Crews who survey town sewers need a pipe inspection camera crawler: a small wheeled tractor that enters the pipe from a manhole and sends pictures up a tether. They look straight into joints and side branches all the way round, and must see behind when backing over the cable. A stuck crawler is hauled out by its tether, often at an angle.

The buyer runs the crawlers itself and pays for repairs. Its workshop must change wheels, seals and motors with hand tools, and its crews must swap the camera at the roadside without letting damp into either half. The work is wet, gritty and greasy; crews prove the pipe free of gas first.

The buyer's equipment stays: a reel giving 56 V DC and up to 3.2 A; a 200 m tether, 7.5 mm across, with 7 mm² of aramid braid, eight 0.5 mm² power cores and four 0.14 mm² signal cores; and a lowering claw with a 5 mm crossbar.

The maker is a machining shop with a small assembly bench. It cuts no dies for metal parts, and accepts motor drivers only up to 46 V.

| Need | Target or limit |
|---|---|
| Yearly volume | 200 |
| Smallest pipe | 200 mm bore |
| Length, tether leading straight up | 500 mm at most |
| Mass without tether | 15 kg at most |
| Speed | 15 m/min |
| Pull in a wet pipe | 50 N or more |
| Camera height in a 200 mm pipe | within 20 mm of the pipe's axis |
| Camera rotation | endless, 30°/s |
| Camera sideways swing | 100° or more each way, 30°/s |
| Load on the camera mount | 1.5 kg |
| Haul on the tether | 2 kN |
| Continuous power from the reel | 105 W |
| Sealing | IP68, 5 m of water |

# The design

**What a 200 mm pipe leaves**

The smallest pipe settles the cross-section. I choose four 120 mm wheels, 150 mm over their outer faces. The tyre's outer shoulder is 72 mm from the centre plane at 56 mm radius, so the wheels need a circle of 2 × √(72² + 56²) = 182 mm. With 140 mm wheels and the same shoulder it would be 195 mm, and the first displaced joint would stop the crawler.

In a 200 mm pipe the tyre shoulders carry the crawler with its axles 13 mm below the pipe's axis. The camera axis is 6 mm above the axles, so it runs 7 mm low. A lifting arm would help in larger pipes, but it adds links, a drive and a moving cable that the 200 mm pipe does not need. I leave it out and accept a low camera in a 300 mm pipe.

Pull comes from weight. At 12.3 kg and an assumed friction of 0.5, the tyres hold 12.3 × 9.81 × 0.5 = 60 N. That is why the body is solid brass, milled and chrome plated; in aluminium it would lose about two thirds of its weight. A brass plate of about 1.3 kg hangs under the belly, where it also lowers the centre of mass.

**Two motors in a 45 mm bay**

Steering is by speed difference between the sides, so no wheel needs a steering joint. A motor at each wheel fails on room: the 22 mm motors are 74 mm long and the bay is 45 mm wide. Two motors lie lengthwise instead, 44.5 mm across the pair. Each turns its rear axle through a 16:32 bevel pair. Five equal spur gears carry the drive forward: 34 teeth of module 1.25 give 42.5 mm pitch circles, and four centre distances make the 170 mm wheelbase. An odd number of gears turns both wheels the same way. A chain would span it too, but needs a tensioner inside a sealed case.

Each motor gives 2 N·m at 89 rpm through a 90:1 gearhead, so 4 N·m at 44.4 rpm before losses; I count on 3.6. Both sides then push with 2 × 3.6 / 0.06 = 120 N. At the assumed friction the tyres slip well before that, so grip is the limit. If one front wheel takes the whole 5.4 N·m peak, the tooth load is 5.4 / 0.02125 = 254 N. On a 6 mm face that is about 90 MPa at the root, easy for case-hardened steel.

For knocks I take 13.5 kg, to allow for growth, at 3 g: 397 N. On one tyre's crown, 21.5 mm outside the outer bearing, it bends the 12 mm axle to about 50 MPa. The axles are 420 stainless, hardened and ground where the seals run.

The drivers may see 46 V at most, so a converter makes 36 V from the tether. When the crawler is hauled backward the motors feed in up to 1.2 A; a 33 Ω resistor on the body's floor takes it at 1.2 × 33 = 40 V, which makes 1.2² × 33 = 48 W.

**A head that turns without end**

The camera rotates about an axis along the pipe, and a pod swings in a fork ahead of that joint. One rotation then sweeps a whole pipe joint. Wound-up cable would limit the turns, so a twelve-way slip ring sits on the axis. The pod swings 120° each way, with a stop just beyond.

Both drives use a 10 mm gearmotor of 0.2 N·m at 14 rpm. Through 14:38 teeth the rotation gets 0.54 N·m at 31°/s; through 14:32 the swing gets 0.46 N·m at 37°/s, before losses. A head 0.4 kg in weight and 10 mm out of balance asks 0.04 N·m; the rest is for seals and silt. Tolerance rings under the last gears slip at 0.6 and 0.55 N·m, so a knock puts no more than 0.24 N·m on the gearheads, which stand 0.4 for moments.

The rotation joint's worst load is the crawler set down on its pod. With 397 N at the pod's face, a 6902 bearing and a bronze bush 22 mm behind it see 397 × 108 / 22 = 1.95 kN, against 2.25 kN static, and 1.55 kN, or 16 MPa on the bush. An acetal ring takes frontal knocks. A root met at full speed puts about 430 N on a pan bearing of 435 N static: too close, so a stronger bearing must be found.

Two cone-point screws under the nose draw the camera onto its shoulder. Spring pins meet a flat contact board, and both halves are sealed behind their contacts. A union nut would need room for a spanner between the wheels; these screws need one straight key.

**Pulling it out**

With a plug fixed straight to the tail, the crawler would measure 483 mm to the end of the plug's steel barrel, and the tether cannot turn upward in the 17 mm that remain. So the connector has two hinges: 45° each way sideways, then 90° up and 20° down. Folded up, the whole is 439 mm long.

The braid folds back over a steel cone and is potted in a taper, so the cores carry no pull: 2000 N / 7 mm² = 286 MPa in the aramid. The hinge pins are hollow bronze, and the wires pass inside them.

The hard case is a haul 45° past the yaw stop. Then 1.41 kN acts at the barrel's end, 154 mm from the hinge, against a stop 23 mm out: 9.4 kN on 78 mm², or 120 MPa on the brass. C360 yields at 125 to 310 MPa by temper, so the drawing must set it. The yaw pin puts about 6.5 kN on the 5.4 mm lower lug, 100 MPa in its hole; the 6 mm edge behind that is still to be worked out. By my estimate the two more loaded of the four M3 flange screws then carry 1.41 × (81.5 + 14.5) / (2 × 25.9) = 2.6 kN each and yield at 3.0 kN. The flange is 29 mm square behind a 26 mm thread, and M4 heads would not pass that thread.

For lowering, two hooks of bent 3 mm stainless sheet stand on the lid. The claw's bar slides under their tips with 1.3 mm to spare. Side straps tie the hook plate to the belly weight, so the body lies in a cradle if the lid's screws give.

**Dry inside, and open to a fitter**

I fill tractor and camera with air to 1 bar. At 5 m depth the inside is still 0.5 bar higher, and a pressure sensor in the camera shows a leak there before water enters. Shafts have double-lip pressure seals and covers have O-rings. On the lid the fill pushes with 117 × 45 × 0.1 = 527 N, and the two neighbouring covers that it holds down add 184 N: about 120 N for each of six M3 screws.

At 200 a year most metal parts are milled, turned or laser cut. Only tyres and cable boot are moulded, in NBR, which stands grease.

Axles and gears go in first, then the gear covers with their seals. The motors drop in as one unit held by two screws from above, the main board lies over them, and the covers close. Wheels, camera and tether plug come last. A wheel comes off with four screws, and the axle seal behind it comes out from outside once the hub is off. A motor needs the hook plate, the lid, the main board and its two posts off, but no gear cover. A small camera and lamp in the tail show the cable when backing.

**Check**

- Volume: met; the only moulds are for rubber.
- 200 mm pipe: met, 182 mm needed.
- Length: met, 439 mm.
- Mass: 12.3 kg estimated, to be weighed.
- Speed: met on paper, to be measured. In pipes of 400 mm and up the tyres roll on their crowns: 44.4 rpm × 0.377 m = 16.7 m/min. In the 200 mm pipe they roll on their shoulders at 56 mm radius: 44.4 × 0.352 m = 15.6 m/min, enough to allow for 2 mm of tyre wear. This sets the gearheads' 90:1: with 100:1 the wheels would turn at 40 rpm and make only 14.1 m/min there. The faster ratio costs 10% of the push, which grip limits anyway.
- Pull: 60 N at the assumed friction, to be tested. Below 0.41 the belly weight must grow.
- Camera height: met, 7 mm low. In a 300 mm pipe it is about 70 mm low.
- Rotation and swing: ranges met, endless and 120° each way; 31 and 37°/s, to be tested with pressurised seals.
- Camera mount: met. At 3 g, 1.5 kg held 100 mm out is 4.4 N·m, or 210 N at the inner end of the 21 mm neck seat and 254 N at its mouth. The nose's upper M3 screws take 44 × 121 / (2 × 37) = 72 N each, of over 1 kN at yield.
- Haul: straight pull puts 0.5 kN on each flange screw, a sixth of yield; the skew case is thin at stops, lower lug and flange screws, so a proof pull is to be done once the lug is worked out.
- Power: wheels 2 × 17 W, motor heat 2 × 21 W and about 15 W for the rest make 91 W. That is 1.85 A through 3.6 Ω of tether, 104 W at the reel. That is within the limit on paper by 1 W only, so it is to be tested. If it goes over, the drivers' current limit must drop.
- IP68: to be tested.
- Repairs: met for wheels, axle seals and drive motors, except that tyres are bonded, so a worn one is changed with its rim. The camera's pan seals sit behind pressed trunnions; changing them with a hand puller is to be tried.

design.py (build123d, millimetres) builds the pieces and their assembly, and ends with product, the parts list, where each made piece names the folder of its shop programs. Its other words: bodies: what moves as one, the first standing still; joins: how the copies of a body hold; joints: a tree, each at 0 in the pose drawn; stops: copies that meet at the end of a range; couples: gears, screws, belts and cables; rolls: how it runs on the floor; order: each copy with the way it comes from, and how far; show: about six seconds of the product at work; along: threaded on before the wire is fixed; yearly: how many are made in a year; spec: the ratings, loads, sizes and flows of such a product; drives: what moves each axis; tools: tool points with their payload; harnesses: wires and cables with their ends, holds and runs, cut to length. Part 1 of 4:

FILE: design.py
"""Tethered four-wheel sewer inspection crawler with a pan-and-rotate camera and a folding cable connector."""
from math import acos, atan, atan2, cos, degrees, hypot, pi, radians, sin, tan
from typing import NamedTuple

from build123d import *

# x runs to the rear, z up; the left side is -y. The top is a screwed lid with two lowering hooks: no camera lift is fitted.

# ---- Axes
WHEEL_D, WHEELBASE = 120, 170
AXLE_X, AXLE_Z = WHEELBASE / 2, WHEEL_D / 2
PAN_X, CAMERA_Z, PAN_SWING = -228, 66, 120
YAW_X, PITCH_X, PITCH_Z = 131, 163, 58
YAW_SWING, PITCH_UP, PITCH_DOWN = 45, 90, 20
SIDES = (-1, 1)

# ---- Fits, threads and seals
PRESS, RUN, SLIP, SEAM, LEAD = 0.02, 0.04, 0.1, 0.2, 0.5
RING_FIT, JOURNAL_FIT, SHANK_FIT, SLIDE_FIT = 0.012, 0.006, 0.01, 0.01  # each ball bearing has one tight ring (N7, k5 or m5) and one that slides (H7 or g6)
RAMP = tan(radians(20))  # the lead-in for an O-ring or a seal lip
PITCH = {2: 0.4, 2.5: 0.45, 3: 0.5, 4: 0.7, 5: 0.8, 8: 1, 12: 0.5, 16: 1.5}  # ISO 261; M12 x 0.5 is the S-mount of board lenses, M16 x 1.5 a cable gland's
CLEAR = {2: 2.2, 2.5: 2.7, 3: 3.4, 4: 4.5, 5: 5.5}  # ISO 273
CAP_HEAD = {2: (3.8, 1.5), 2.5: (4.5, 2), 3: (5.5, 2.5), 4: (7, 3), 5: (8.5, 4)}  # ISO 4762: head, key
SMALL_KEY = {2: 1.3, 2.5: 1.5, 3: 2, 4: 2.5, 5: 3}
SINK = 2.24  # ISO 10642 head, in diameters
GLAND = {1: (1.3, 0.75), 1.5: (2, 1.15), 2: (2.7, 1.5)}  # O-ring cord: width and depth of its groove
X, Y, Z = Vector(1, 0, 0), Vector(0, 1, 0), Vector(0, 0, 1)
STANDING, HANGING = (Align.CENTER, Align.CENTER, Align.MIN), (Align.CENTER, Align.CENTER, Align.MAX)


class Holes(NamedTuple):
    """Like holes. up points out of the mouths; kind is drill, flat (a flat floor), sink, tap, ream, seat (bored) or ramp (a lead-in)."""
    name: str
    mouths: list
    up: Vector
    d: float
    depth: float
    kind: str = "drill"
    lead: float = 0.3  # chamfer at the mouth of a reamed or bored hole


class Round(NamedTuple):
    """A turned shape: (radius, z) along its outside and along its bore, z rising."""
    outside: list
    inside: tuple = ()


class Gear(NamedTuple):
    module: float
    teeth: int
    start: float
    end: float
    shift: float = 0

    @property
    def r(self):
        return self.module * (self.teeth / 2 + self.shift)

    @property
    def tip(self):
        return self.r + self.module

    @property
    def backlash(self):
        return 0.08 * self.module


def polar(r, angle, about=(0, 0)):
    return about[0] + r * cos(radians(angle)), about[1] + r * sin(radians(angle))


def land(d, z0, z1):
    return [(d / 2, z0), (d / 2, z1)]


def lead_in(d, z, size=LEAD):
    """The chamfer at which a diameter begins; a negative size on a bore."""
    return [(d / 2 - size, z), (d / 2, z + abs(size))]


def lead_out(d, z, size=LEAD):
    return [(d / 2, z - abs(size)), (d / 2 - size, z)]


def ramp(d, z, length):
    """The lead-in of a bore whose mouth is at z; the bore lies toward -z if the length is negative."""
    return sorted([(d / 2 + RAMP * abs(length), z), (d / 2, z + length)], key=lambda p: p[1])


def gland(d, z, cord):
    """An O-ring groove in a shaft, centred at z."""
    width, depth = GLAND[cord]
    return [(d / 2, z - width / 2), *land(d - 2 * depth, z - width / 2, z + width / 2), (d / 2, z + width / 2)]


def countersunk(name, mouths, up, m, depth):
    return [Holes(name, mouths, up, CLEAR[m], depth), Holes(name, mouths, up, SINK * m, SINK * m / 2, "sink")]


def counterbored(name, mouths, up, m, d, seat, depth):
    return [Holes(name, mouths, up, d, seat, "flat"), Holes(name, [Vector(p) - up * seat for p in mouths], up, CLEAR[m], depth - seat)]


# ---- Wheel drive; z of its turned pieces is the distance from the centre plane
AXLE_GEAR = Gear(1.25, 34, 24.8, 30.8)
GEAR_X = [k * 2 * AXLE_GEAR.r for k in range(-2, 3)]
GEAR_FLOOR, GEAR_ROOM_R, GEAR_HUB_END = 24.5, 23.2, 36
AXLE_D, AXLE_SQUARE, HUB_Y, AXLE_END = 12, 9, 50.5, 58.5
AXLE_SEAT, AXLE_GEAR_BORE = AXLE_D + JOURNAL_FIT, AXLE_D + RUN / 2
AXLE_TRACK, AXLE_TIP = 11.94, 11  # the bearing passes the seal track (12 h11) without touching it, and the lips pass the square
INNER_BEARING, OUTER_BEARING = (12, 21, 5), (12, 24, 6)  # 6801 and 6901
INNER_BEARING_Y, OUTER_BEARING_Y = GEAR_FLOOR - INNER_BEARING[2], 37.5
AXLE_SEAL, AXLE_SEAL_Y = (12, 22, 5), 44.5
KEY_W, KEY_L, KEY_Y, KEY_FLOOR, KEYWAY_TOP = 4, 10, 30.2, 3.5, 7.8  # DIN 6885
NEEDLE = (6, 10, 6)  # HK 0606
IDLER_BORE = NEEDLE[1] - 2 * RING_FIT
BEVEL_MODULE, PINION_TEETH, CROWN_TEETH, BEVEL_FACE = 1, 16, 32, 5
CROWN_BORE, CROWN_FLATS, CROWN_Y = 10, 8, (0.5, 7.5)
MOTOR_D, MOTOR_L, MOTOR_Y, MOTOR_X, MOTOR_SHAFT_D, MOTOR_SHAFT_L, MOTOR_SCREW_R = 22, 74, 11.25, 40, 6, 20, 8.5
# Each pinion runs in two 6800 bearings (410 N on the nearer one at rated torque, 620 N at peak, of 840 N static); the motor's flatted shaft floats in it and passes torque only.
PINION_BEARING, PINION_BEARING_X, PINION_HUB_D, SHAFT_FLAT, SHAFT_PLAY = (10, 19, 5), (46, 61), 12, 2.5, 0.08
PINION_SHOULDER, PINION_SPAN = PINION_BEARING_X[1] + PINION_BEARING[2], PINION_BEARING_X[1] - PINION_BEARING_X[0]
PINION_SHANK = PINION_BEARING[0] + SHANK_FIT
PINION_SPACER = Round(land(PINION_HUB_D + LEAD, PINION_BEARING[2], PINION_SPAN), land(PINION_BEARING[0] + SEAM, PINION_BEARING[2], PINION_SPAN))
WHEEL_TURN = {-AXLE_X: 1.5 * 360 / AXLE_GEAR.teeth, AXLE_X: 5.5 * 360 / AXLE_GEAR.teeth}
SEAL_TRACK = [*land(AXLE_TRACK, AXLE_SEAL_Y - LEAD, HUB_Y - (AXLE_TRACK - AXLE_TIP) / 2 / RAMP), *land(AXLE_TIP, HUB_Y, AXLE_END - LEAD)]
AXLE_OUTBOARD = [(AXLE_SEAT / 2, GEAR_HUB_END), *land(15, GEAR_HUB_END, OUTER_BEARING_Y), *land(AXLE_SEAT, OUTER_BEARING_Y, OUTER_BEARING_Y + OUTER_BEARING[2]),
                 *SEAL_TRACK, (AXLE_TIP / 2 - LEAD, AXLE_END)]
FRONT_AXLE = Round([*lead_in(AXLE_SEAT, INNER_BEARING_Y), *AXLE_OUTBOARD])
REAR_AXLE = Round([*lead_in(CROWN_BORE - RUN / 2, CROWN_Y[0]), ((CROWN_BORE - RUN / 2) / 2, CROWN_Y[1]), *lead_in(AXLE_TRACK, CROWN_Y[1]),
                   (AXLE_TRACK / 2, INNER_BEARING_Y - LEAD), (AXLE_SEAT / 2, INNER_BEARING_Y), *AXLE_OUTBOARD])
THRUST_D, THRUST_STUB, THRUST_HALF = 16, 4, CROWN_Y[0] - SLIP / 2  # the two bevel gears bear back to back on this disc, 135 N each
THRUST_DISC = Round([*land(THRUST_D, -THRUST_HALF, THRUST_HALF), ((THRUST_STUB - RUN) / 2, THRUST_HALF), *lead_out(THRUST_STUB - RUN, THRUST_STUB)])
THRUST_HOLES = [Holes("thrust disc", [(0, 0, CROWN_Y[0])], -Z, THRUST_STUB, THRUST_STUB)]
AXLE_HOLES = [Holes("hub screw", [(0, 0, AXLE_END)], Z, 5, 11, "tap")]
AXLE_GEAR_BLANK = Round([*land(14.5, GEAR_FLOOR + SLIP, AXLE_GEAR.start), *land(2 * AXLE_GEAR.tip, AXLE_GEAR.start, AXLE_GEAR.end), *land(21, AXLE_GEAR.end, GEAR_HUB_END)],
                        [(AXLE_GEAR_BORE / 2, GEAR_FLOOR + SLIP), *lead_out(AXLE_GEAR_BORE, GEAR_HUB_END, -LEAD)])
IDLER_BLANK = Round(land(2 * AXLE_GEAR.tip, AXLE_GEAR.start, AXLE_GEAR.end), [(IDLER_BORE / 2, AXLE_GEAR.start), *lead_out(IDLER_BORE, AXLE_GEAR.end, -LEAD)])
IDLER_STUB, IDLER_JOURNAL = 4, NEEDLE[0] - SLIDE_FIT  # g5 under the needles; the pin slips into body and cover and is captive between them
IDLER_PIN = Round([*lead_in(IDLER_STUB - RUN / 2, 22.5, 0.2), ((IDLER_STUB - RUN / 2) / 2, GEAR_FLOOR), (IDLER_JOURNAL / 2, GEAR_FLOOR), *lead_out(IDLER_JOURNAL, 33.5)])

# ---- Body
BODY_END, BODY_HALF, BELLY, DECK, DECK_HALF = 113, 31, 31, 97, 28.5
TAIL_CENTRE, TAIL_STEP_X, TAIL_DECK, LUG_UNDER = 112, 105.5, 88, 36
CLEVIS_ABOVE, CLEVIS_BELOW = 17.5, 16.5
PIN_DS = (12, 15)  # the two steps of the swivel's pins
JAW = (PITCH_Z - CLEVIS_BELOW - SLIP, PITCH_Z + CLEVIS_ABOVE + SLIP)
JAW_R, BAY_HALF, BAY_R, SPIGOT_L = 5.5, 22.5, 6.5, 6
FRONT_BAY, MAIN_BAY, REAR_BAY = (-108, -67), (-61, 56), (62, 102.5)
FRONT_SHELF, MAIN_FLOOR, REAR_SHELF = 83, 41, 79
FRONT_WELL = (-97, FRONT_BAY[1], 14, BAY_R, 52)  # from, to, half width, corner, floor
REAR_WELL = (*REAR_BAY, 18.5, BAY_R, 42)
TAIL_TRENCH, TAIL_WINDOW = (107.5, YAW_X + 8, 8, 7.9, 82.5), (107.5, 113.3, 7, 2.6, 78.5)
WAY_D, WAY_H, WAY_HALF, WAY_SET_BACK = 28, 8, 3, 6.5  # wire ways through the cross walls
WIRE_WAYS = [(MAIN_BAY[0] + WAY_SET_BACK, 82.5), (MAIN_BAY[1] - WAY_SET_BACK, 82.5), (REAR_BAY[1] - WAY_SET_BACK, TAIL_WINDOW[4])]
CAMERA_SPIGOT_D, CAMERA_SPIGOT_L, GUIDE_PIN_R = 30, 8, 18.5  # 30 H8/f7
# The socket insert is a sealed bulkhead, so the tractor keeps its fill without the camera; a set screw on its dry side holds and clocks it.
CONTACTS_D, CONTACTS_L, CONTACTS_GLAND, CONTACTS_SCREW, CONTACTS_POCKET, CONTACT_PITCH = 22, 7, 2, 5, 1, 3.5
CONTACTS_X = CAMERA_SPIGOT_L - BODY_END
CONTACTS = [(CONTACT_PITCH * (k - (4 - abs(row)) / 2), CONTACT_PITCH * row * sin(radians(60))) for row in range(-2, 3) for k in range(5 - abs(row))]
SPRING_Y, SPRING_Z, GUIDE_D, GUIDE_L, GUIDE_END = 21, 66.5, 4, 24, 128.5
CLEVIS_FRONT, CLEVIS_HALF, CLEVIS_CHAMFER = 145.5, 18, 3
# The clevis's chamfers land flat on two shoulders in the jaw: a 2 kN haul 45 degrees past a stop is 9.4 kN on 78 mm2, 120 MPa.
YAW_STOP_X = YAW_X + (CLEVIS_FRONT + CLEVIS_CHAMFER - YAW_X) * cos(radians(YAW_SWING)) - CLEVIS_HALF * sin(radians(YAW_SWING))
YAW_STOP_Y, YAW_STOP_TOP = 20, JAW[0] + 20
VALVE_THREAD, VALVE_TAP, VALVE_PORT, VALVE_WELL, VALVE_WINDOW = 5, 6.5, 2.5, (20, 9), 26  # a 16 mm chuck goes on from below, through the weight
VALVE_AT = (-78, -11, BELLY + VALVE_WELL[1])
PRY_W, PRY_H, PRY_R, PRY_L, LID_PRY = 10, 1.2, 1.6, 2.5, (9.5, 24.5)  # notches for a screwdriver under the covers; the lid's lie behind the hook plate's legs
RESISTOR_AT, RESISTOR, RESISTOR_LEADS = (-91, 0, FRONT_WELL[4]), (-5.3, 15.4, 7.9, 5), (4, 10.2, 2.6)  # TO-247: ends, half width, height; leads: length, pitch, height
LID_SCREWS = [(x, s * 25.5) for x in (-57, -2, 53) for s in SIDES]
NOSE_SCREWS = [(s * y, z) for y, z in ((24.5, 75), (19, 45)) for s in SIDES]
NOSE_DOWELS, NOSE_DOWEL = [(s * 25.5, 88) for s in SIDES], (3, 8)  # they line the nose's bore up with the camera socket
CAP_SCREWS = [(129.5, s * 17) for s in SIDES]
WAIST = 20.5  # the cover screws between the gears, below the axles, and at the ends, above and below them
WAIST_X = [(a + b) / 2 for a, b in zip(GEAR_X, GEAR_X[1:])]
COVER_SCREWS = [*((x, AXLE_Z - WAIST) for x in WAIST_X), *((s * x, z) for s in SIDES for x, z in ((26, 85), (WAIST_X[-1], 82), (107, AXLE_Z + WAIST), (107, AXLE_Z - WAIST)))]
BRACKET_SCREWS = [(-38, 0), (43.3, 0)]
CAMERA_BOARD_SCREWS = [(-102.5, s * 17) for s in SIDES]
MAIN_BOARD_POSTS = [(-45, s * 7) for s in SIDES]
MAIN_BOARD_SCREWS = [(50, s * 7) for s in SIDES]
CLIP_REACH, CLIP_W, CLIP_T, CLIP_BORES, TRENCH_CLIP = 4, 4, 0.5, {"Tail": 2.6, "Pod": 2.1, "Lead": 1.9}, (116, 2.5, TAIL_TRENCH[4])
GEAR_GUARD_T, GEAR_GUARD_SCREWS = 3, [(sum(REAR_BAY) / 2 + s * 11, s * 20.4) for s in SIDES]  # a plate on the rear shelf parts the wires from the bevel gears
GEAR_GUARD_TOP = REAR_SHELF + GEAR_GUARD_T
GEAR_GUARD_CLIPS = [(x, y, GEAR_GUARD_TOP) for x, y in ((71, -6), (71, 8), (95, 8))]
GEAR_GUARD_HOLES = [Holes("wire clips", GEAR_GUARD_CLIPS, Z, 2, GEAR_GUARD_T, "tap"), Holes("guard screws", [(*p, GEAR_GUARD_TOP) for p in GEAR_GUARD_SCREWS], Z, CLEAR[2], GEAR_GUARD_T)]
BODY_HOLES = [
    Holes("wire clip", [TRENCH_CLIP], Z, 2, 4.3, "tap"),
    Holes("guard screws", [(*p, REAR_SHELF) for p in GEAR_GUARD_SCREWS], Z, 2, 5.5, "tap"),
    Holes("lid screws", [(*p, DECK) for p in LID_SCREWS], Z, 3, 6, "tap"),
    Holes("tail cap screws", [(*p, TAIL_DECK) for p in CAP_SCREWS], Z, 5, TAIL_DECK - JAW[1], "tap"),
    Holes("camera board screws", [(*p, FRONT_SHELF) for p in CAMERA_BOARD_SCREWS], Z, 2, 5.2, "tap"),
    Holes("board posts", [(*p, MAIN_FLOOR) for p in MAIN_BOARD_POSTS], Z, 2.5, 5.5, "tap"),
    Holes("bracket screws", [(*p, MAIN_FLOOR) for p in BRACKET_SCREWS], Z, 4, 6.1, "tap"),
    Holes("brake resistor", [RESISTOR_AT], Z, 3, 6, "tap"),
    Holes("upper yaw journal", [(YAW_X, 0, TAIL_TRENCH[4])], Z, PIN_DS[1], TAIL_TRENCH[4] - JAW[1], "ream", 0),
    Holes("upper yaw journal", [(YAW_X, 0, TAIL_TRENCH[4])], Z, PIN_DS[1], 1, "ramp"),
    Holes("lower yaw journal", [(YAW_X, 0, JAW[0])], Z, PIN_DS[0], JAW[0] - LUG_UNDER, "ream", 0),
    Holes("camera socket", [(-BODY_END, 0, CAMERA_Z)], -X, CAMERA_SPIGOT_D, CAMERA_SPIGOT_L, "seat", 0),
    Holes("camera socket", [(-BODY_END, 0, CAMERA_Z)], -X, CAMERA_SPIGOT_D, 1.5, "ramp"),
    Holes("contact seat", [(CONTACTS_X, 0, CAMERA_Z)], -X, CONTACTS_D, CONTACTS_L, "seat", 0),
    Holes("contact seat", [(CONTACTS_X, 0, CAMERA_Z)], -X, CONTACTS_D, 1, "ramp"),
    Holes("contact window", [(CONTACTS_X + CONTACTS_L, 0, CAMERA_Z)], -X, CONTACTS_D - 2, 2, "flat"),
    Holes("insert screw", [(CONTACTS_X + CONTACTS_SCREW, 0, FRONT_SHELF)], Z, 3, FRONT_SHELF - CAMERA_Z - CONTACTS_D / 2 + SEAM, "tap"),
    Holes("nose dowels", [(-BODY_END, *p) for p in NOSE_DOWELS], -X, NOSE_DOWEL[0], NOSE_DOWEL[1] / 2, "ream"),
    Holes("camera guide pin", [(-BODY_END, 0, CAMERA_Z - GUIDE_PIN_R)], -X, 2.1, 4),
    Holes("nose screws", [(-BODY_END, *p) for p in NOSE_SCREWS], -X, 3, 5.5, "tap"),
    Holes("spring guides", [(BODY_END, s * SPRING_Y, SPRING_Z) for s in SIDES], X, GUIDE_D, BODY_END + GUIDE_L - GUIDE_END, "ream"),
    Holes("valve well", [(*VALVE_AT[:2], BELLY)], -Z, *VALVE_WELL, "flat"),
    Holes("fill valve", [VALVE_AT], -Z, VALVE_THREAD, VALVE_TAP, "tap"),
    Holes("fill port", [VALVE_AT], -Z, VALVE_PORT, FRONT_WELL[4] - VALVE_AT[2]),
    *(group for s in SIDES for group in (
        Holes("bearing seats", [(x, s * GEAR_FLOOR, AXLE_Z) for x in WHEEL_TURN], Y * s, INNER_BEARING[1] + SLIDE_FIT, INNER_BEARING[2], "seat"),
        Holes("bearing reliefs", [(x, s * INNER_BEARING_Y, AXLE_Z) for x in WHEEL_TURN], Y * s, 18, 1.5, "flat"),
        Holes("pinion window", [(60, s * GEAR_FLOOR, AXLE_Z)], Y * s, 26, GEAR_FLOOR + 0.5, "flat"),
        Holes("idler pins", [(x, s * GEAR_FLOOR, AXLE_Z) for x in GEAR_X[1:-1]], Y * s, IDLER_STUB, GEAR_FLOOR - BAY_HALF, "ream"),
        Holes("cover screws", [(x, s * BODY_HALF, z) for x, z in COVER_SCREWS], Y * s, 3, 5, "tap")))]

# ---- Gear cover; its y is the height above the floor, its z the distance from the centre plane
COVER_FACE, COVER_TOP, COVER_CHAMFER, BOSS_D, BOSS_END, COVER_SEAL_R = 35, 94, 3.5, 32, 50, 25.4
PLATE_RECESS = (27.5, 60, 13, 33, 0.3)  # for the type plate: x, height, width, length, depth
COVER_HOLES = [
    Holes("bearing seats", [(x, AXLE_Z, BODY_HALF) for x in WHEEL_TURN], -Z, OUTER_BEARING[1] + SLIDE_FIT, OUTER_BEARING_Y + OUTER_BEARING[2] - BODY_HALF, "seat"),
    Holes("axle holes", [(x, AXLE_Z, OUTER_BEARING_Y + OUTER_BEARING[2]) for x in WHEEL_TURN], -Z, 19, 3, "flat"),
    Holes("idler pins", [(x, AXLE_Z, BODY_HALF) for x in GEAR_X[1:-1]], -Z, NEEDLE[0] + RUN / 2, 2.7, "seat"),
    Holes("seal seats", [(x, AXLE_Z, BOSS_END) for x in WHEEL_TURN], Z, AXLE_SEAL[1], BOSS_END - AXLE_SEAL_Y, "seat"),
    Holes("accessory pin holes", [(s * 37, 85, COVER_FACE) for s in SIDES], Z, 5, 2, "flat"),
    *countersunk("cover screws", [(*p, COVER_FACE) for p in COVER_SCREWS], Z, 3, COVER_FACE - BODY_HALF)]

# ---- Motor bracket, pinion housing and boards
BRACKET_FRONT, BRACKET_BACK, BRACKET_TOP, SPACER, BOARD_T = -42, 47.5, 79, 2, 1.6
FOOT_TOP, BRACKET_SEAT, BRACKET_SLOT, BRACKET_RELIEF = 48, 76, 9, PINION_BEARING_X[0] - 0.8
SADDLE_X, SADDLE_TOP, SADDLE_D = (MOTOR_X - MOTOR_L + 1, 28.5), 54, MOTOR_D + SEAM  # thermal paste in the troughs and under the foot leads 21 W a motor to the body, at under 0.5 K/W
HOUSING_END, HOUSING_HALF, HOUSING_NOSE_D, HOUSING_LIP_D = PINION_SHOULDER + 1, 15.7, 21.6, 17.75
HOUSING_SCREWS = [(s * MOTOR_Y, AXLE_Z + k * 15) for s in SIDES for k in SIDES]
MAIN_BOARD = (-50, 55, 21.5, 6, BRACKET_TOP + SPACER)
CAMERA_BOARD = (-107, -80, 21.5, 5.5, FRONT_SHELF + SPACER)
POST_L = MAIN_BOARD[4] - MAIN_FLOOR
# The wheel drivers and the 36 V converter's coil, diode and chip give their heat to the lid, each through a soft pad under a boss.
HOT_PARTS = {"U4": (-17, -12.5, 1.2), "U5": (-17, 12.5, 1.2), "L2": (1.5, -15, 3.8), "D2": (11.5, -15.5, 2.3), "U10": (17.5, -15.5, 1.7)}  # x and y of the pad, height of the part
HEAT_PAD, HEAT_PAD_GAP = (6, 10, 3), 2.2
HEAT_BOSSES = [(x, y, MAIN_BOARD[4] + BOARD_T + height + HEAT_PAD_GAP) for x, y, height in HOT_PARTS.values()]
MOTOR_AXES = [(s * MOTOR_Y, AXLE_Z) for s in SIDES]
MOTOR_SCREWS = [(y, z + k * MOTOR_SCREW_R) for y, z in MOTOR_AXES for k in SIDES]
BRACKET_HOLES = [
    Holes("bearing pilots", [(BRACKET_BACK, *p) for p in MOTOR_AXES], X, PINION_BEARING[1] + SLIDE_FIT, BRACKET_BACK - PINION_BEARING_X[0], "seat"),
    Holes("bearing reliefs", [(BRACKET_BACK, *p) for p in MOTOR_AXES], X, 15, BRACKET_BACK - BRACKET_RELIEF, "flat"),
    Holes("motor screws", [(BRACKET_BACK, *p) for p in MOTOR_SCREWS], X, 8.2, BRACKET_BACK - BRACKET_RELIEF, "flat"),
    Holes("motor pilots", [(BRACKET_RELIEF, *p) for p in MOTOR_AXES], X, 9, BRACKET_RELIEF - MOTOR_X, "ream", 0),
    *countersunk("motor screws", [(BRACKET_RELIEF, *p) for p in MOTOR_SCREWS], X, 3, BRACKET_RELIEF - MOTOR_X),
    *(Holes("housing screws", [(BRACKET_BACK, *p) for p in HOUSING_SCREWS[k::2]], X, 3, BRACKET_BACK - MOTOR_X, "tap") for k in (0, 1)),
    *(Holes("floor screws", [(*p, top)], Z, CLEAR[4], top - MAIN_FLOOR) for p, top in zip(BRACKET_SCREWS, (FOOT_TOP, BRACKET_SEAT)))]
HOUSING_HOLES = [
    Holes("bearing seats", [(BRACKET_BACK, *p) for p in MOTOR_AXES], -X, PINION_BEARING[1] + SLIDE_FIT, PINION_SHOULDER - BRACKET_BACK, "seat"),
    Holes("pinion windows", [(PINION_SHOULDER, *p) for p in MOTOR_AXES], -X, HOUSING_LIP_D, HOUSING_END - PINION_SHOULDER, "flat"),
    *counterbored("housing screws", [(MAIN_BAY[1], *p) for p in HOUSING_SCREWS], X, 3, 6, 3.2, MAIN_BAY[1] - BRACKET_BACK),
    Holes("board screws", [(*p, BRACKET_TOP) for p in MAIN_BOARD_SCREWS], Z, 2.5, 5.3, "tap")]

# Pin order of the plugs
TETHER_NETS = ["+56V_IN", "GND", "RS485_A", "RS485_B", "VIDEO_P", "VIDEO_N"]
MOTOR_NETS = ["U", "V", "W", "+3V3", "GND", "H1", "H2", "H3", "NTC"]
LINK_NETS = ["+12V", "GND", "CAM_CMD", "CAM_REPLY", "GND", "VIDEO_FRONT"]  # each plug of the camera board has a pin count of its own
BRAKE_NETS = ["+36V", "BRAKE"]
REAR_NETS = ["+3V3", "GND", "VIDEO_REAR", "REAR_LAMP_A", "REAR_LAMP_K"]
ROTATE_MOTOR_NETS, INDEX_NETS = ["ROT_1", "ROT_2", "+3V3", "GND", "ROT_A", "ROT_B"], ["+3V3", "GND", "ROT_ZERO"]
ROTATE_NETS = ["ROT_1", "ROT_2", "SCL", "SDA", "ROT_A", "ROT_B", "ROT_ZERO"]
HEAD_NETS = ["PAN_1", "PAN_2", "+3V3", "GND", "PAN_A", "PAN_B", "+12V", "GND", "VIDEO_FRONT", "FOCUS", "LAMP_A", "LAMP_K"]


def motor_nets(hand):
    return [net if net in ("+3V3", "GND") else f"{hand}_{net}" for net in MOTOR_NETS]


# ---- Lid, nose and tail
LID_X, LID_TOP, LID_EDGE, LID_SEAT, LID_END_CHAMFER = (-64, 59.5), 104, 97.5, 98.3, 1
LID_ROOMS, LID_CEILING, ROOM_HALF = ((-58, -20), (24, 53)), 100.5, 19
TONGUE_L, TONGUE_TOP = 1.8, 99.5
HOOK_SCREWS = [(-13, 0), (17, 0)]
LID_HOLES = [*counterbored("lid screws", [(*p, LID_TOP) for p in LID_SCREWS], Z, 3, 6.2, LID_TOP - LID_SEAT, LID_TOP - DECK),
             Holes("hook plate screws", [(*p, LID_TOP) for p in HOOK_SCREWS], Z, 3, 7, "tap")]
NOSE_X, NOSE_CHIN, HOOD_TOP, HOOD_SLOPE, NOSE_TOP, NOSE_CHAMFER, NOSE_SEAT = -134, 38, 103.5, 29, 103, 8, 8
# Two cone-point screws under the chin, clear of the wheels, bear on the rear flanks of their seats: they draw the camera onto its shoulder and press its neck into the nose's bore.
NECK_D, LOCK_X, LOCK_SCREW, LOCK_TIP, LOCK_DRAW, LOCK_FACE = 44, -117.5, (5, 10), 1.25, 0.3, 30.4  # ISO 4027
LOCK_CENTRE, LOCK_LEANS = Vector(LOCK_X, 0, CAMERA_Z), [s * 30 for s in SIDES]
LOCK_WAYS = [(-Z).rotate(Axis.X, lean) for lean in LOCK_LEANS]
NOSE_HOLES = [
    Holes("camera neck", [(NOSE_X, 0, CAMERA_Z)], -X, NECK_D + SLIP, -BODY_END - NOSE_X, "seat"),
    *counterbored("nose screws", [(NOSE_X, *p) for p in NOSE_SCREWS], -X, 3, 5.9, -BODY_END - NOSE_X - NOSE_SEAT, -BODY_END - NOSE_X),
    Holes("nose dowels", [(-BODY_END, *p) for p in NOSE_DOWELS], X, NOSE_DOWEL[0] + RUN / 2, NOSE_DOWEL[1] / 2 + LEAD, "ream"),
    *(group for way in LOCK_WAYS for group in (Holes("lock spot face", [LOCK_CENTRE + way * (LOCK_FACE + 6)], way, 6.5, 6, "flat"),
                                               Holes("camera lock", [LOCK_CENTRE + way * LOCK_FACE], way, LOCK_SCREW[0], LOCK_FACE - NECK_D / 2 + SEAM, "tap")))]
ROOF_SLOPE, ROOF_RISE, ROOF_START, REAR_SLOPE, CREST_X = 25, 3, 103, 38, 123
CREST = Vector(CREST_X, 0, ROOF_START + (CREST_X - LID_X[1]) * tan(radians(ROOF_RISE)))
ROOF = [Plane((LID_X[1], 0, ROOF_START), z_dir=Z.rotate(Axis.Y, -ROOF_RISE)),
        *(Plane((0, s * DECK_HALF, LID_EDGE), z_dir=Z.rotate(Axis.X, -s * ROOF_SLOPE)) for s in SIDES)]
HOOD = [Plane((0, s * DECK_HALF, LID_EDGE), z_dir=Z.rotate(Axis.X, -s * HOOD_SLOPE)) for s in SIDES]
SHOULDERS = [Plane((0, s * DECK_HALF, DECK), z_dir=(0, s, 1)) for s in SIDES]
REAR_FACE = Plane(CREST, x_dir=X.rotate(Axis.Y, REAR_SLOPE), z_dir=Z.rotate(Axis.Y, REAR_SLOPE))
TAIL_END, TAIL_TOP, CAP_SEAT = TAIL_CENTRE + BODY_HALF, 107, 91
CAP_ROOM, CAP_WIRE_ROOM = (109, 124, 9.5, 2.6, 102), (109, 137.5, 6.5, 5, 91.5)
CAP_SEAL = (106.7, 140.2, 11.2, 4.5)
REAR_EYE, REAR_EYE_D, REAR_WINDOW_X, REAR_LAMP = (4.2, 97.5), 7, 128, (-4.6, 97.5)
REAR_CAMERA_L, REAR_LAMP_BOARD, REAR_GUIDE = 7, (6, 8, 1.5), (5, 5, 126)  # the light guide: diameter, length, x
CAP_HOLES = [*counterbored("tail cap screws", [(*p, TAIL_TOP) for p in CAP_SCREWS], Z, 5, 11, TAIL_TOP - CAP_SEAT, TAIL_TOP - TAIL_DECK),
             Holes("rear camera", [(TAIL_END, *REAR_EYE)], X, REAR_EYE_D + SLIP, TAIL_END - CAP_ROOM[1] + 1),
             Holes("rear lamp", [(TAIL_END, *REAR_LAMP)], X, REAR_GUIDE[0] + SLIP, TAIL_END - CAP_ROOM[1] + 1)]
BEZEL, BEZEL_T, BEZEL_EYES = (5, 23.5, 11, 3), 1.5, 15

# ---- Lowering hooks, straps and traction weight
HOOK_T, HOOK_BEND, HOOK_PLATE_X, HOOK_Y, HOOK_ROOT, HOOK_RELIEF = 3, 3, (-22, 28), 24, 1, 1.5
LEG_X, LEG_Y, LEG_END = (4, 28), COVER_FACE + 2 * SEAM, 55
HOOK_FOOT = LID_TOP + HOOK_T + HOOK_BEND
HOOK_ARCS = [((HOOK_ROOT, 113), (-6, 120), (-20, 123)), ((-20, 123), (-30, 122), (-36, 118.5)), ((-36, 118.5), (-37, 112), (-30, 112)),
             ((-30, 112), (-25.5, 116), (HOOK_PLATE_X[0], 112))]  # the claw's 5 mm bar slides along the lid and under the tips
STRAP_X, STRAP_T, STRAP_HALF, STRAP_TOP, STRAP_FOOT_HALF, STRAP_FOOT_TOP, STRAP_CHAMFER = sum(LEG_X) / 2, 6, 27, 89, 36, 43, 2
STRAP_FACE = LEG_Y + STRAP_T
WEIGHT, WEIGHT_UNDER = (-104, 127, 27, 8), 19
LEG_SCREWS, WEIGHT_SCREWS = [(0, 76), (0, 62)], [(s * 12, 25) for s in SIDES]  # from the strap's middle
STRAP_HOLES = [*countersunk("leg screws", [(*p, STRAP_FACE) for p in LEG_SCREWS], Z, 3, STRAP_T - HOOK_T),
               *countersunk("weight screws", [(*p, STRAP_FACE) for p in WEIGHT_SCREWS], Z, 5, STRAP_T)]
WEIGHT_HOLES = [*(Holes("strap screws", [(STRAP_X + x, s * LEG_Y, z) for x, z in WEIGHT_SCREWS], Y * s, 5, 11.5, "tap") for s in SIDES),
                Holes("valve window", [(*VALVE_AT[:2], WEIGHT_UNDER)], -Z, VALVE_WINDOW, BELLY - WEIGHT_UNDER, "flat")]
HOOK_HOLES = [*countersunk("lid screws", [(*p, LID_TOP + HOOK_T) for p in HOOK_SCREWS], Z, 3, HOOK_T),
              *(Holes("strap screws", [(STRAP_X + x, s * (LEG_Y + HOOK_T), z) for x, z in LEG_SCREWS], Y * s, 3, HOOK_T, "tap") for s in SIDES)]

# ---- Wheel; z is the distance from the centre plane
FLANGE_D, FLANGE_Y, DRUM_D, DISC_D, DISC_Y = 115, (52, 54), 92, 99, (70, 75)
HUB_D, HUB_END, WHEEL_SEAT = 40, 59, 64
RECESS, RECESS_R, WHEEL_SCREW_SQUARE, DISC_SCREW_R, TWIN_SEAT_R, TWIN_SEAT_D = 36, 6.5, 21, 26, 27, 13
NOTCHES, NOTCH_W = 21, 2.5
WHEEL_SCREWS = [(a * WHEEL_SCREW_SQUARE / 2, b * WHEEL_SCREW_SQUARE / 2) for a in SIDES for b in SIDES]
DISC_SCREWS = [polar(DISC_SCREW_R, 90 + 120 * k) for k in range(3)]
HUB = Round([*lead_in(HUB_D - RUN, HUB_Y), *lead_out(HUB_D - RUN, HUB_END)], land(AXLE_SQUARE, HUB_Y, HUB_END))
HUB_HOLES = [Holes("wheel screws", [(*p, HUB_END) for p in WHEEL_SCREWS], Z, 5, HUB_END - HUB_Y, "tap")]
RIM = Round([*lead_in(FLANGE_D, FLANGE_Y[0]), (FLANGE_D / 2, FLANGE_Y[1]), (DRUM_D / 2, FLANGE_Y[1]), *lead_out(DRUM_D, DISC_Y[0], 1)],
            [*lead_in(HUB_D, FLANGE_Y[0], -LEAD), (HUB_D / 2, HUB_END), *land(16, HUB_END, 66), *land(0, 66, DISC_Y[0])])
RIM_HOLES = [*counterbored("wheel screws", [(*p, DISC_Y[0]) for p in WHEEL_SCREWS], Z, 5, 10, DISC_Y[0] - WHEEL_SEAT, DISC_Y[0] - HUB_END),
             Holes("disc screws", [(*p, DISC_Y[0]) for p in DISC_SCREWS], Z, 4, 8.5, "tap")]
DISC = Round([(DISC_D / 2, DISC_Y[0]), *lead_out(DISC_D, DISC_Y[1], 1)])
DISC_HOLES = [*countersunk("disc screws", [(*p, DISC_Y[1]) for p in DISC_SCREWS], Z, 4, DISC_Y[1] - DISC_Y[0]),
              Holes("twin wheel seats", [(s * TWIN_SEAT_R, 0, DISC_Y[1]) for s in SIDES], Z, TWIN_SEAT_D, 3.5, "flat")]
TREAD = [(58, FLANGE_Y[1]), (59.7, 55.5), (WHEEL_D / 2, 62), (56, 72)]
TYRE = Round([*TREAD, (53.5, 73.5)], [*land(DRUM_D + SLIP, FLANGE_Y[1], DISC_Y[0]), (DISC_D / 2 + SLIP, DISC_Y[0]), (50, 73.5)])
NOTCH_FLOOR = [(57.6, FLANGE_Y[1]), (57, 62), (54, 73.5)]

# ---- Swivel; the origin is the pitch axis
YAW_BACK, CLEVIS_HUB_R, CHEEK_R, CHEEK_CORNER, CHEEK_FLAT, CHEEK_EDGE = YAW_X - PITCH_X, 11, 14.1, 5, -12, 0.6
SLOT_Y, SLOT_FRONT = (-4.5, 10), -15
TONGUE_Y = (SLOT_Y[0] + RUN, SLOT_Y[1] - RUN)  # in a skew haul its faces land before the pin's play is used up; the near journal alone would bear it at 185 MPa
PIN_BORE, PIN_PORT, PORT_Y = 8, 6, 1.5  # the ports' edges are blended and polished
PIN_STEP, SMALL_RAMP = 4.3, 0.7  # the step lies so far from the port
PIN_KEY_R, PIN_KEY_DROP, PIN_SCREW_L, PIN_SCREW_WELL = 4.5, 9.5, 5, 6  # the yaw pin's set screw meets its solid tip, outside the seals
CHEEK_CAP_D, CHEEK_CAP_T, CHEEK_ROOM_D, CHEEK_ROOM_Y, PASSAGE_ANGLE = 25.5, 2, 17, -10.5, 26.5
CHEEK_CAP_GLAND = -1.3
CHEEK_SCREWS = [polar(10.3, 110 + 180 * k) for k in range(2)]
PASSAGE = X.rotate(Axis.Z, -PASSAGE_ANGLE)


def pin_seat(name, port, up, above, below):
    """The stepped bore of a swivel pin, from so far above its wire port to so far below it."""
    steps = ((PIN_DS[1], above, above + PIN_STEP), (PIN_DS[0], -PIN_STEP, below - PIN_STEP))
    return [Holes(name, [port + up * start], up, d, depth, kind, 0) for d, start, length in steps for kind, depth in (("ream" if d == PIN_DS[0] else "seat", length), ("ramp", SMALL_RAMP))]


CLEVIS_HOLES = [
    *pin_seat("yaw pin", Vector(YAW_BACK, 0, 0), Z, CLEVIS_ABOVE, CLEVIS_BELOW),
    Holes("pin screw", [(SLOT_FRONT, 0, -PIN_KEY_DROP)], X, 5.5, PIN_SCREW_WELL, "flat"),
    Holes("pin screw", [(SLOT_FRONT - PIN_SCREW_WELL, 0, -PIN_KEY_DROP)], X, 3, SLOT_FRONT - PIN_SCREW_WELL - YAW_BACK - PIN_DS[0] / 2 + LEAD, "tap"),
    Holes("cap recess", [(0, -CLEVIS_HALF, 0)], -Y, CHEEK_CAP_D + SEAM, CHEEK_CAP_T, "seat"),
    Holes("wire room", [(0, CHEEK_CAP_T - CLEVIS_HALF, 0)], -Y, CHEEK_ROOM_D, CLEVIS_HALF - CHEEK_CAP_T + CHEEK_ROOM_Y, "seat", 0),
    Holes("wire room", [(0, CHEEK_CAP_T - CLEVIS_HALF, 0)], -Y, CHEEK_ROOM_D, SMALL_RAMP, "ramp"),
    Holes("near journal", [(0, CHEEK_ROOM_Y, 0)], -Y, PIN_DS[1], SLOT_Y[0] - CHEEK_ROOM_Y, "ream", 0),
    Holes("near journal", [(0, CHEEK_ROOM_Y, 0)], -Y, PIN_DS[1], 1, "ramp"),
    Holes("far journal", [(0, SLOT_Y[1], 0)], -Y, PIN_DS[0], CLEVIS_HALF - SLOT_Y[1], "ream", 0),
    Holes("cap screws", [(x, CHEEK_CAP_T - CLEVIS_HALF, z) for x, z in CHEEK_SCREWS], -Y, 2, 4.8, "tap"),
    Holes("wire passage", [Vector(YAW_BACK, 0, 0) + PASSAGE * 29], PASSAGE, 4, 26)]
BLOCK_HALF, BLOCK_END, BLOCK_CHAMFER, FLANGE_Z = 14.5, 40.5, 2, (-1.5, 3)
SOCKET_BORE, SOCKET_PILOT_L, INSERT_D, INSERT_WAY, BLOCK_PASSAGE, BUSH_D, BUSH_L = 20, 5, 16, 14, (24.5, PORT_Y, 0), 10, 4
# A hollow screw inside the sealed block leads the wires into the pitch pin's port, and so holds and clocks that pin.
PORT_THREAD, PORT_TIP, PORT_THREAD_START, PORT_SEAT, PORT_HEAD_TOP, PORT_SLOT = 8, 3.7, 11.8, 18.2, 20.2, (1, 1)  # M8 x 1, from the pitch axis
PORT_SCREW = Round([*lead_in(PIN_PORT - RUN, PORT_TIP, 0.2), ((PIN_PORT - RUN) / 2, PORT_THREAD_START), *lead_in(PORT_THREAD, PORT_THREAD_START, 0.7), (PORT_THREAD / 2, PORT_SEAT - 1.5),
                    *land(PORT_THREAD - 1.4, PORT_SEAT - 1.5, PORT_SEAT), *land(BUSH_D - LEAD, PORT_SEAT, PORT_HEAD_TOP)], [*lead_in(4.4, PORT_TIP, -0.3), *lead_out(4.4, PORT_HEAD_TOP, -LEAD)])
FLANGE_SCREWS = [(a * 11.4, b * 11.4) for a in SIDES for b in SIDES]  # M3 A4-80, 3.0 kN each at yield; a 2 kN haul 45 degrees past a stop asks 2.4 kN, and 170 MPa of the flange's ears
DISC_SPRING, DISC_SPRING_SEAT = (12.2, 25, 0.7, 1.6), 1.1  # DIN 2093 C 25 at 515 N: bore, outside, thickness, free height
BLOCK_HOLES = [*pin_seat("pitch pin", Vector(0, PORT_Y, 0), -Y, PORT_Y - TONGUE_Y[0], TONGUE_Y[1] - PORT_Y),
               Holes("spring seat", [(0, TONGUE_Y[1], 0)], Y, DISC_SPRING[1] + 2 * SEAM, DISC_SPRING_SEAT, "seat", 0),
               Holes("socket pilot", [(BLOCK_END, 0, 0)], X, SOCKET_BORE, SOCKET_PILOT_L + LEAD, "seat", 0),
               Holes("socket pilot", [(BLOCK_END, 0, 0)], X, SOCKET_BORE, 1.2, "ramp"),
               Holes("solder room", [(BLOCK_END, 0, 0)], X, INSERT_WAY, BLOCK_END - BLOCK_PASSAGE[0], "flat"),
               Holes("bush seat", [BLOCK_PASSAGE], X, BUSH_D, BLOCK_PASSAGE[0] - PORT_SEAT, "flat"),
               Holes("port screw", [(PORT_SEAT, PORT_Y, 0)], X, PORT_THREAD, PORT_SEAT - PORT_THREAD_START + 0.8, "tap"),
               Holes("wire passage", [(PORT_SEAT, PORT_Y, 0)], X, PIN_PORT, PORT_SEAT - PORT_TIP, "ream", 0),
               Holes("flange screws", [(BLOCK_END, *p) for p in FLANGE_SCREWS], X, 3, 8.5, "tap")]

class Pin(NamedTuple):
    """A hollow swivel pin, measured from its closed end: it runs in the outer eyes and slips into the middle one, which ends at eye."""
    port: float
    eye: float
    length: float

    @property
    def seals(self):
        """Shaft, place and cord: a resting O-ring on each side of the port, and the running one."""
        return (PIN_DS[0] - RUN, self.port - 6, 1), (PIN_DS[1] - RUN, self.eye - 1.6, 1), (PIN_DS[1] - RUN, self.length - 1.8, 1.5)

    @property
    def shape(self):
        (small, large), step, floor = (d - RUN for d in PIN_DS), self.port - PIN_STEP, self.port - PIN_PORT / 2 - SEAM
        first, second, third = (gland(*seal) for seal in self.seals)
        return Round([*lead_in(small, 0), *first, (small / 2, step), *lead_in(large, step, 0.3), *second, *third, (large / 2, self.length)],
                     [*land(0, 0, floor), (PIN_BORE / 2, floor), *lead_out(PIN_BORE, self.length, -1.8)])

    @property
    def holes(self):
        return [Holes("wire port", [(PIN_DS[1] / 2, 0, self.port)], X, PIN_PORT, PIN_DS[1] / 2, "ream", 0)]


YAW_PIN_SIZES = Pin(*(z - LUG_UNDER for z in (PITCH_Z, PITCH_Z + CLEVIS_ABOVE, TAIL_TRENCH[4])))
PITCH_PIN_SIZES = Pin(*(CLEVIS_HALF - y for y in (PORT_Y, TONGUE_Y[0], CHEEK_ROOM_Y)))
PIN_KEY_WAY = X.rotate(Axis.Z, PASSAGE_ANGLE)
YAW_PIN_HOLES = [*YAW_PIN_SIZES.holes,
                 Holes("screw pocket", [PIN_KEY_WAY * PIN_DS[0] / 2 + Z * (YAW_PIN_SIZES.port - PIN_KEY_DROP)], PIN_KEY_WAY, 3 + SLIP, PIN_DS[0] / 2 - PIN_KEY_R, "flat")]
CHEEK_CAP = Round([*lead_in(CHEEK_ROOM_D - RUN, -2.8, 0.3), *gland(CHEEK_ROOM_D - RUN, CHEEK_CAP_GLAND, 1), ((CHEEK_ROOM_D - RUN) / 2, 0), (CHEEK_CAP_D / 2, 0), *lead_out(CHEEK_CAP_D, CHEEK_CAP_T, 0.2)],
                  [*land(13.75, -2.8, 0.8), *land(0, 0.8, CHEEK_CAP_T)])
CHEEK_CAP_HOLES = countersunk("cap screws", [(*p, CHEEK_CAP_T) for p in CHEEK_SCREWS], Z, 2, CHEEK_CAP_T)
SHOE_X, SHOE_T, SHOE_HALF, SHOE_EAR = (116.5, 125, 128.2), 8, 16.5, 25.5
SHOE_HOLES = [Holes("guide pins", [(SHOE_X[2] - YAW_X, s * SPRING_Y, 0) for s in SIDES], X, GUIDE_D + SEAM, SHOE_X[2] - SHOE_X[1])]
SPRING_OD, SPRING_WIRE, SPRING_COILS, SPRING_FREE, SPRING_FITTED = 6.8, 1.2, 5, 14.5, SHOE_X[1] - BODY_END  # 52 N each

# ---- Tether plug; z runs back from the socket's solder cups
COUPLING, SHELL_D, FINE_PITCH, CONTACT_FACE, SOCKET_END, COLLAR_END, NOSE_END = 26, 22, 1, 6, 17, 19, 58  # M26 x 1
RING_D, RING_Z, KNURL_FLUTES, KNURL_CUTTER, KNURL_DEPTH, KNURL_RINGS = 33, (5.5, 21), 40, 2.5, 0.25, [8 + 2.3 * k for k in range(5)]
BARREL_D, BARREL_Z, BOOT_Z, BOOT_SEAT, CABLE_D, HOSE_D = 32, (22, 80), (61, 160, 168), 26, 7.5, 13
# The nose takes the anchor cone and the insert from the front and the cable gland behind, so nothing turns on the cores; the barrel is a cover that slides over it.
PLUG_INSERT_END, CONE_Z, CONE_DS, CONE_PILOT, CABLE_WAY, BARREL_SCREW_Z = 14, (23, 37), (15, 9.5), 9, 8, 40
CABLE_GLAND = (16, 7, 18, 19)  # thread, its length, across flats, height
FLANGE_GLAND, PLUG_GLAND, COUPLING_END, RING_THREAD_END = FLANGE_Z[0] - SOCKET_PILOT_L / 2, 14.9, 10.5, 14
PLUG_KEY_D, PLUG_KEY_FLAT, PLUG_KEY_END = 19.6, 9, 13.3  # a flat left in the socket's bore keys the plug 7.3 mm from home, before thread (5) and contacts (4)
FLANGE_START, PLUG_TIP_END = FLANGE_Z[0] - SOCKET_PILOT_L, PLUG_KEY_END + SLIP
SOCKET_FLANGE = Round([*lead_in(SOCKET_BORE - RUN, FLANGE_START), *gland(SOCKET_BORE - RUN, FLANGE_GLAND, 1.5), ((SOCKET_BORE - RUN) / 2, FLANGE_Z[0]), *land(39, *FLANGE_Z),
                       *land(COUPLING - 1.5, FLANGE_Z[1], RING_Z[0]), (COUPLING / 2, RING_Z[0]), *lead_out(COUPLING, COUPLING_END, 0.7), *lead_out(COUPLING - 1.4, SOCKET_END, 0.3)],
                      [*land(INSERT_WAY, FLANGE_START, 0), *land(INSERT_D, 0, PLUG_KEY_END), (SOCKET_BORE / 2, PLUG_KEY_END), *ramp(SOCKET_BORE, SOCKET_END, -1.2)])
SOCKET_FLANGE_HOLES = [Holes("flange screws", [(*p, FLANGE_Z[0]) for p in FLANGE_SCREWS], -Z, CLEAR[3], FLANGE_Z[1] - FLANGE_Z[0])]
PLUG_NOSE = Round([*lead_in(PLUG_KEY_D - SLIP, CONTACT_FACE, 0.3), ((PLUG_KEY_D - SLIP) / 2, PLUG_TIP_END), ((SOCKET_BORE - RUN) / 2, PLUG_TIP_END + 0.3), *gland(SOCKET_BORE - RUN, PLUG_GLAND, 1),
                   ((SOCKET_BORE - RUN) / 2, SOCKET_END), *land(24.4, SOCKET_END, COLLAR_END), ((SHELL_D - RUN) / 2, COLLAR_END), *lead_out(SHELL_D - RUN, NOSE_END)],
                  [*land(INSERT_D, CONTACT_FACE, PLUG_INSERT_END), *land(CONE_DS[0], PLUG_INSERT_END, CONE_Z[0]), (CONE_DS[1] / 2, CONE_Z[1]), (CONE_PILOT / 2, CONE_Z[1] + LEAD), *land(CABLE_WAY, CONE_Z[1] + LEAD, NOSE_END)])
PLUG_NOSE_HOLES = [Holes("cable gland", [(0, 0, NOSE_END)], Z, CABLE_GLAND[0], CABLE_GLAND[1] + 2.5, "tap"),
                   *(Holes("barrel screws", [(0, s * SHELL_D / 2, BARREL_SCREW_Z)], Y * s, 4, 4.1, "tap") for s in SIDES)]
COUPLING_RING = Round([*lead_in(RING_D, RING_Z[0]), *(p for z in KNURL_RINGS for p in ((RING_D / 2, z), *land(RING_D - 0.8, z, z + 0.7), (RING_D / 2, z + 0.7))), *lead_out(RING_D, RING_Z[1], 1.5)],
                      [*land(COUPLING, RING_Z[0], RING_THREAD_END), *land(COUPLING + 0.5, RING_THREAD_END, COLLAR_END), *land(SHELL_D + SEAM, COLLAR_END, RING_Z[1])])
PLUG_BARREL = Round([*lead_in(27, BARREL_Z[0]), (13.5, 31), (BARREL_D / 2, 34), (BARREL_D / 2, BOOT_Z[0]), (BOOT_SEAT / 2, BOOT_Z[0]), *lead_out(BOOT_SEAT, BARREL_Z[1], 1)],
                    [*lead_in(SHELL_D, BARREL_Z[0], -LEAD), (SHELL_D / 2, BARREL_Z[1])])
PLUG_BARREL_HOLES = [group for s in SIDES for group in countersunk("barrel screws", [(0, s * BARREL_D / 2, BARREL_SCREW_Z)], Y * s, 4, (BARREL_D - SHELL_D) / 2 + LEAD)]
# The tether's braid, 7 mm2, folds back over the cone's rounded rim, where it has 30 mm2, and is wedged and potted in the taper, which narrows to 10 mm2.
BRAID_T, CONE_SPAN, CONE_RIM_R = 0.35, (25, 36), 1.5
CONE_SEAT = [((CONE_DS[0] + (CONE_DS[1] - CONE_DS[0]) * (z - CONE_Z[0]) / (CONE_Z[1] - CONE_Z[0])) / 2, z) for z in CONE_SPAN]
CONE_TAPER = [(r - BRAID_T, z) for r, z in CONE_SEAT]
ANCHOR_CONE = Round([(CONE_TAPER[0][0], CONE_Z[0]), *CONE_TAPER], [*lead_in(CABLE_D, CONE_Z[0], -0.8), (CABLE_D / 2, CONE_SPAN[1])])
BOOT = Round([(17.5, BOOT_Z[0]), (17, 96), (15.5, 102), (12, 150), (10.5, BOOT_Z[1]), (8.3, BOOT_Z[1]), (8.2, BOOT_Z[2])],
             [*land(BOOT_SEAT + SLIP, BOOT_Z[0], BARREL_Z[1]), (11.5, 96), (7.3, 148), (HOSE_D / 2 + SLIP, BOOT_Z[2])])
SLEEVE_BEND_R, SLEEVE_BEND, SLEEVE_LEAN, SLEEVE_DS = 120, 29, 245, (19, 16)

# ---- Camera; z runs back from the pan axis, y lies along it
CAMERA_R, POD_HALF, POD_SPLIT, POD_FACE = 30, 15, -7, -28
ARM_IN, ARM_OUT, FORK_FLOOR, FORK_END, FORK_NOSE_R, FORK_NOSE_Z, CHEEK_FRONT = 15.5, 21, 30.5, 48, 18, -13, -20
BARREL_START, CONE_START, CONE_END, CONE_RING, SPANNER_Z = FORK_END + 0.4, 64, 76, (68.3, 69.2), 73
SPIGOT_SHOULDER = -BODY_END - PAN_X
NECK_END, SPIGOT_END = SPIGOT_SHOULDER - 8, SPIGOT_SHOULDER + CAMERA_SPIGOT_L
CAMERA_PINION, PAN_IDLER, PAN_GEAR, ROTATE_GEAR = Gear(0.5, 14, 0, 3, 0.3), Gear(0.5, 26, 22, 25), Gear(0.5, 32, 22, 25), Gear(0.5, 38, 65, 68)
PINION_SET = (2.2, 1)  # from the faces of the rotation and pan motors; the circlip's lugs pass behind the rotation pinion
PAN_CLUTCH, ROTATE_CLUTCH = (11, 12.5, 3), (12, 13.5, 3)  # tolerance rings, on which the last gears slip at a knock
CIRCLIP = (11.5, 1, 1.7, 3.3)  # DIN 471 12 x 1: groove, thickness, width, lug
INDEX_R, INDEX_MAGNET, INDEX_SENSOR, INDEX_Z = 17.1, (5, 1), (4, 18), 53.5  # a Hall switch sees the spindle's magnet through the barrel's wall when the head is upright
VENT_D, VENT_Z = 1.5, 72  # the camera's own fill passes the slip ring by this hole in the spindle
CAMERA_VALVE_AT, CAMERA_VALVE_WELL = (21.5, 0, 37.3), 18  # sunk in the far side of the fork's root
PAN_IDLER_Z = [PAN_GEAR.r + PAN_IDLER.r, PAN_GEAR.r + 3 * PAN_IDLER.r]
PAN_MOTOR_Z, ROTATE_MOTOR_Y = PAN_IDLER_Z[1] + PAN_IDLER.r + CAMERA_PINION.r, ROTATE_GEAR.r + CAMERA_PINION.r
SMALL_MOTOR_D, SMALL_MOTOR_L, SMALL_SHAFT, EAR_X, EAR_W, EAR_T = 10, 38, 3, 7.5, 4.4, 1
PAN_BEARING, PAN_SEAL = (10, 15, 3), (10, 14, 3)  # 6700, 435 N static each; a root met at full speed is 430 N
# The head turns in a 6902 (2.25 kN static) and a bronze bush, 22 apart: the crawler set down on the pod at 3 g puts 1.95 kN on the first and 16 MPa on the second.
ROTATE_BEARING, ROTATE_BUSH, ROTATE_SEAL = (15, 28, 7), (10, 14, 10), (17, 23, 3)
ROTATE_SEAL_Z, ROTATE_BEARING_Z, ROTATE_MOTOR_Z, ROTATE_BUSH_Z = 51.1, 54.5, 70, 75
BARREL_FLOOR, SPINDLE_END = ROTATE_BEARING_Z + ROTATE_BEARING[2], ROTATE_BUSH_Z + ROTATE_BUSH[2]
SPINDLE_PILOT, SPINDLE_FLANGE, SPINDLE_SEAT, SPINDLE_BORE, TRUNNION_D = 36, 50.5, 12, 7, 8
SPINDLE_JOURNAL, SPINDLE_TAIL, SPINDLE_FLANGE_D, SLIDE_RING_D = ROTATE_BEARING[0] - SLIDE_FIT, ROTATE_BUSH[0] - RUN, 49, 56
SLIP_RING_D, SLIP_RING_Z = 12.5, [SPINDLE_END + z for z in (-4, LEAD, 19)]
CARRIER_D, CARRIER_TOP, CARRIER_HUB_D, CARRIER_END, MOTOR_ROOM_D, INDEX_NOTCH = 39, 75, 20, SPINDLE_END + 5, SMALL_MOTOR_D + 2 * SEAM, 6.4
POD_ROOM, POD_ROOM_Z, POD_SEAL = (-17.5, 17.5, 11.5, 5.5), (-12, 19), (-19.2, 19.2, 13.2, 7.2)
SHELL_ROOM = (*POD_ROOM[:2], 7.3, POD_ROOM[3])  # thick side walls seat the trunnions: 117 MPa when the pod meets a root at full speed
CHEEK_ROOM, CHEEK_CEILING, CHEEK_SEAL = (-10, 43.5, 10, 3.2), 27, (-11.6, 45.1, 11.6, 4.8)
FORK_ROOM = (-12, 12, 11, 5.5, -5, FORK_FLOOR + 1.5)  # from, to, half height, corner, centre, floor
FORK_WINDOW, FORK_WINDOW_DEPTH = (32.3, 43, 9.8, 3.2), 11  # under the lower cheek: it shows the pan motor's plug, and the wires pass beside the motor
FORK_PILOT = [(SPINDLE_PILOT / 2, 44), *ramp(SPINDLE_PILOT, FORK_END, -1)]
GUARD_X, GUARD_Y, GUARD_RECESSES, GUARD_RECESS_W, GUARD_HOLE = 22, 18, ((15, 28), (37, 45)), 3.4, (2.5, -4.5)  # two recesses and a hole in each edge of the arms take a clip-on guard
FORK_SLIT_Z, FORK_SLIT_L, FORK_SLIT_W, FORK_SLIT_FLOOR = 41.5, 10, 1.5, 28  # for the guard's catch, in the near side of the fork's root
LAMP_X, LAMP_WINDOW, LENS_WINDOW, WINDOW_T, LAMP_SEAT, LENS_THREAD = 13.5, 11, 14, 1.5, -19, (14, 23)
LAMP_LENS, LED_ROOM = (9.9, 6.8), (4.5, 2)  # a collimator over each LED
LAMP_BOARD, LAMP_BOARD_T, LENS_HOLE = (-17, 17, 11, 5.5), 1, 12.6
POD_BACK, POD_GROOVE_Y, POD_GROOVE_START = 29, POD_HALF - 1, -5.2
POD_GROOVES = {-1: 10.2, 1: 9}  # widths: the wires lie flat in the lower one while the pod goes in; the upper one clocks the drive trunnion
IMAGER_BACK, IMAGER_D, IMAGER_L, LAMP_WINDOW_L = -1, 14, 9, 4
POD_SCREWS = [(a * 22.5, b * 8) for a in SIDES for b in SIDES]
LAMP_SCREWS = [(s * 9.5, s * 7.8) for s in SIDES]
CHEEK_COVER_SCREWS, CHEEK_SEAT = [(s * 14.5, z) for s in SIDES for z in (-11, 41)], 23
SPINDLE_SCREWS = [(a * 19.5, b * 9) for a in SIDES for b in SIDES]
CARRIER_SCREWS = [polar(16.7, 90 + s * angle) for angle in (70, 145) for s in SIDES]
POD_SEAT, POD_WELL = POD_SPLIT + 8.5, 20.5
POD_CLIP = (0, 0, POD_ROOM_Z[1])
POD_CLIP_HOLES = [Holes("wire clip", [POD_CLIP], -Z, 2, 4.3, "tap")]
POD_SHELL_HOLES = [Holes("pod screws", [(*p, POD_SEAT + POD_WELL) for p in POD_SCREWS], Z, 4.3, POD_WELL, "flat"),
                   Holes("pod screws", [(*p, POD_SPLIT) for p in POD_SCREWS], -Z, CLEAR[2], POD_SEAT - POD_SPLIT),
                   Holes("trunnions, in line", [(0, POD_HALF, 0)], Y, TRUNNION_D, 2 * POD_HALF, "ream", 0),
                   *(Holes("trunnion seat", [(0, s * POD_GROOVE_Y, 0)], Y * s, TRUNNION_D, SMALL_RAMP, "ramp") for s in SIDES)]
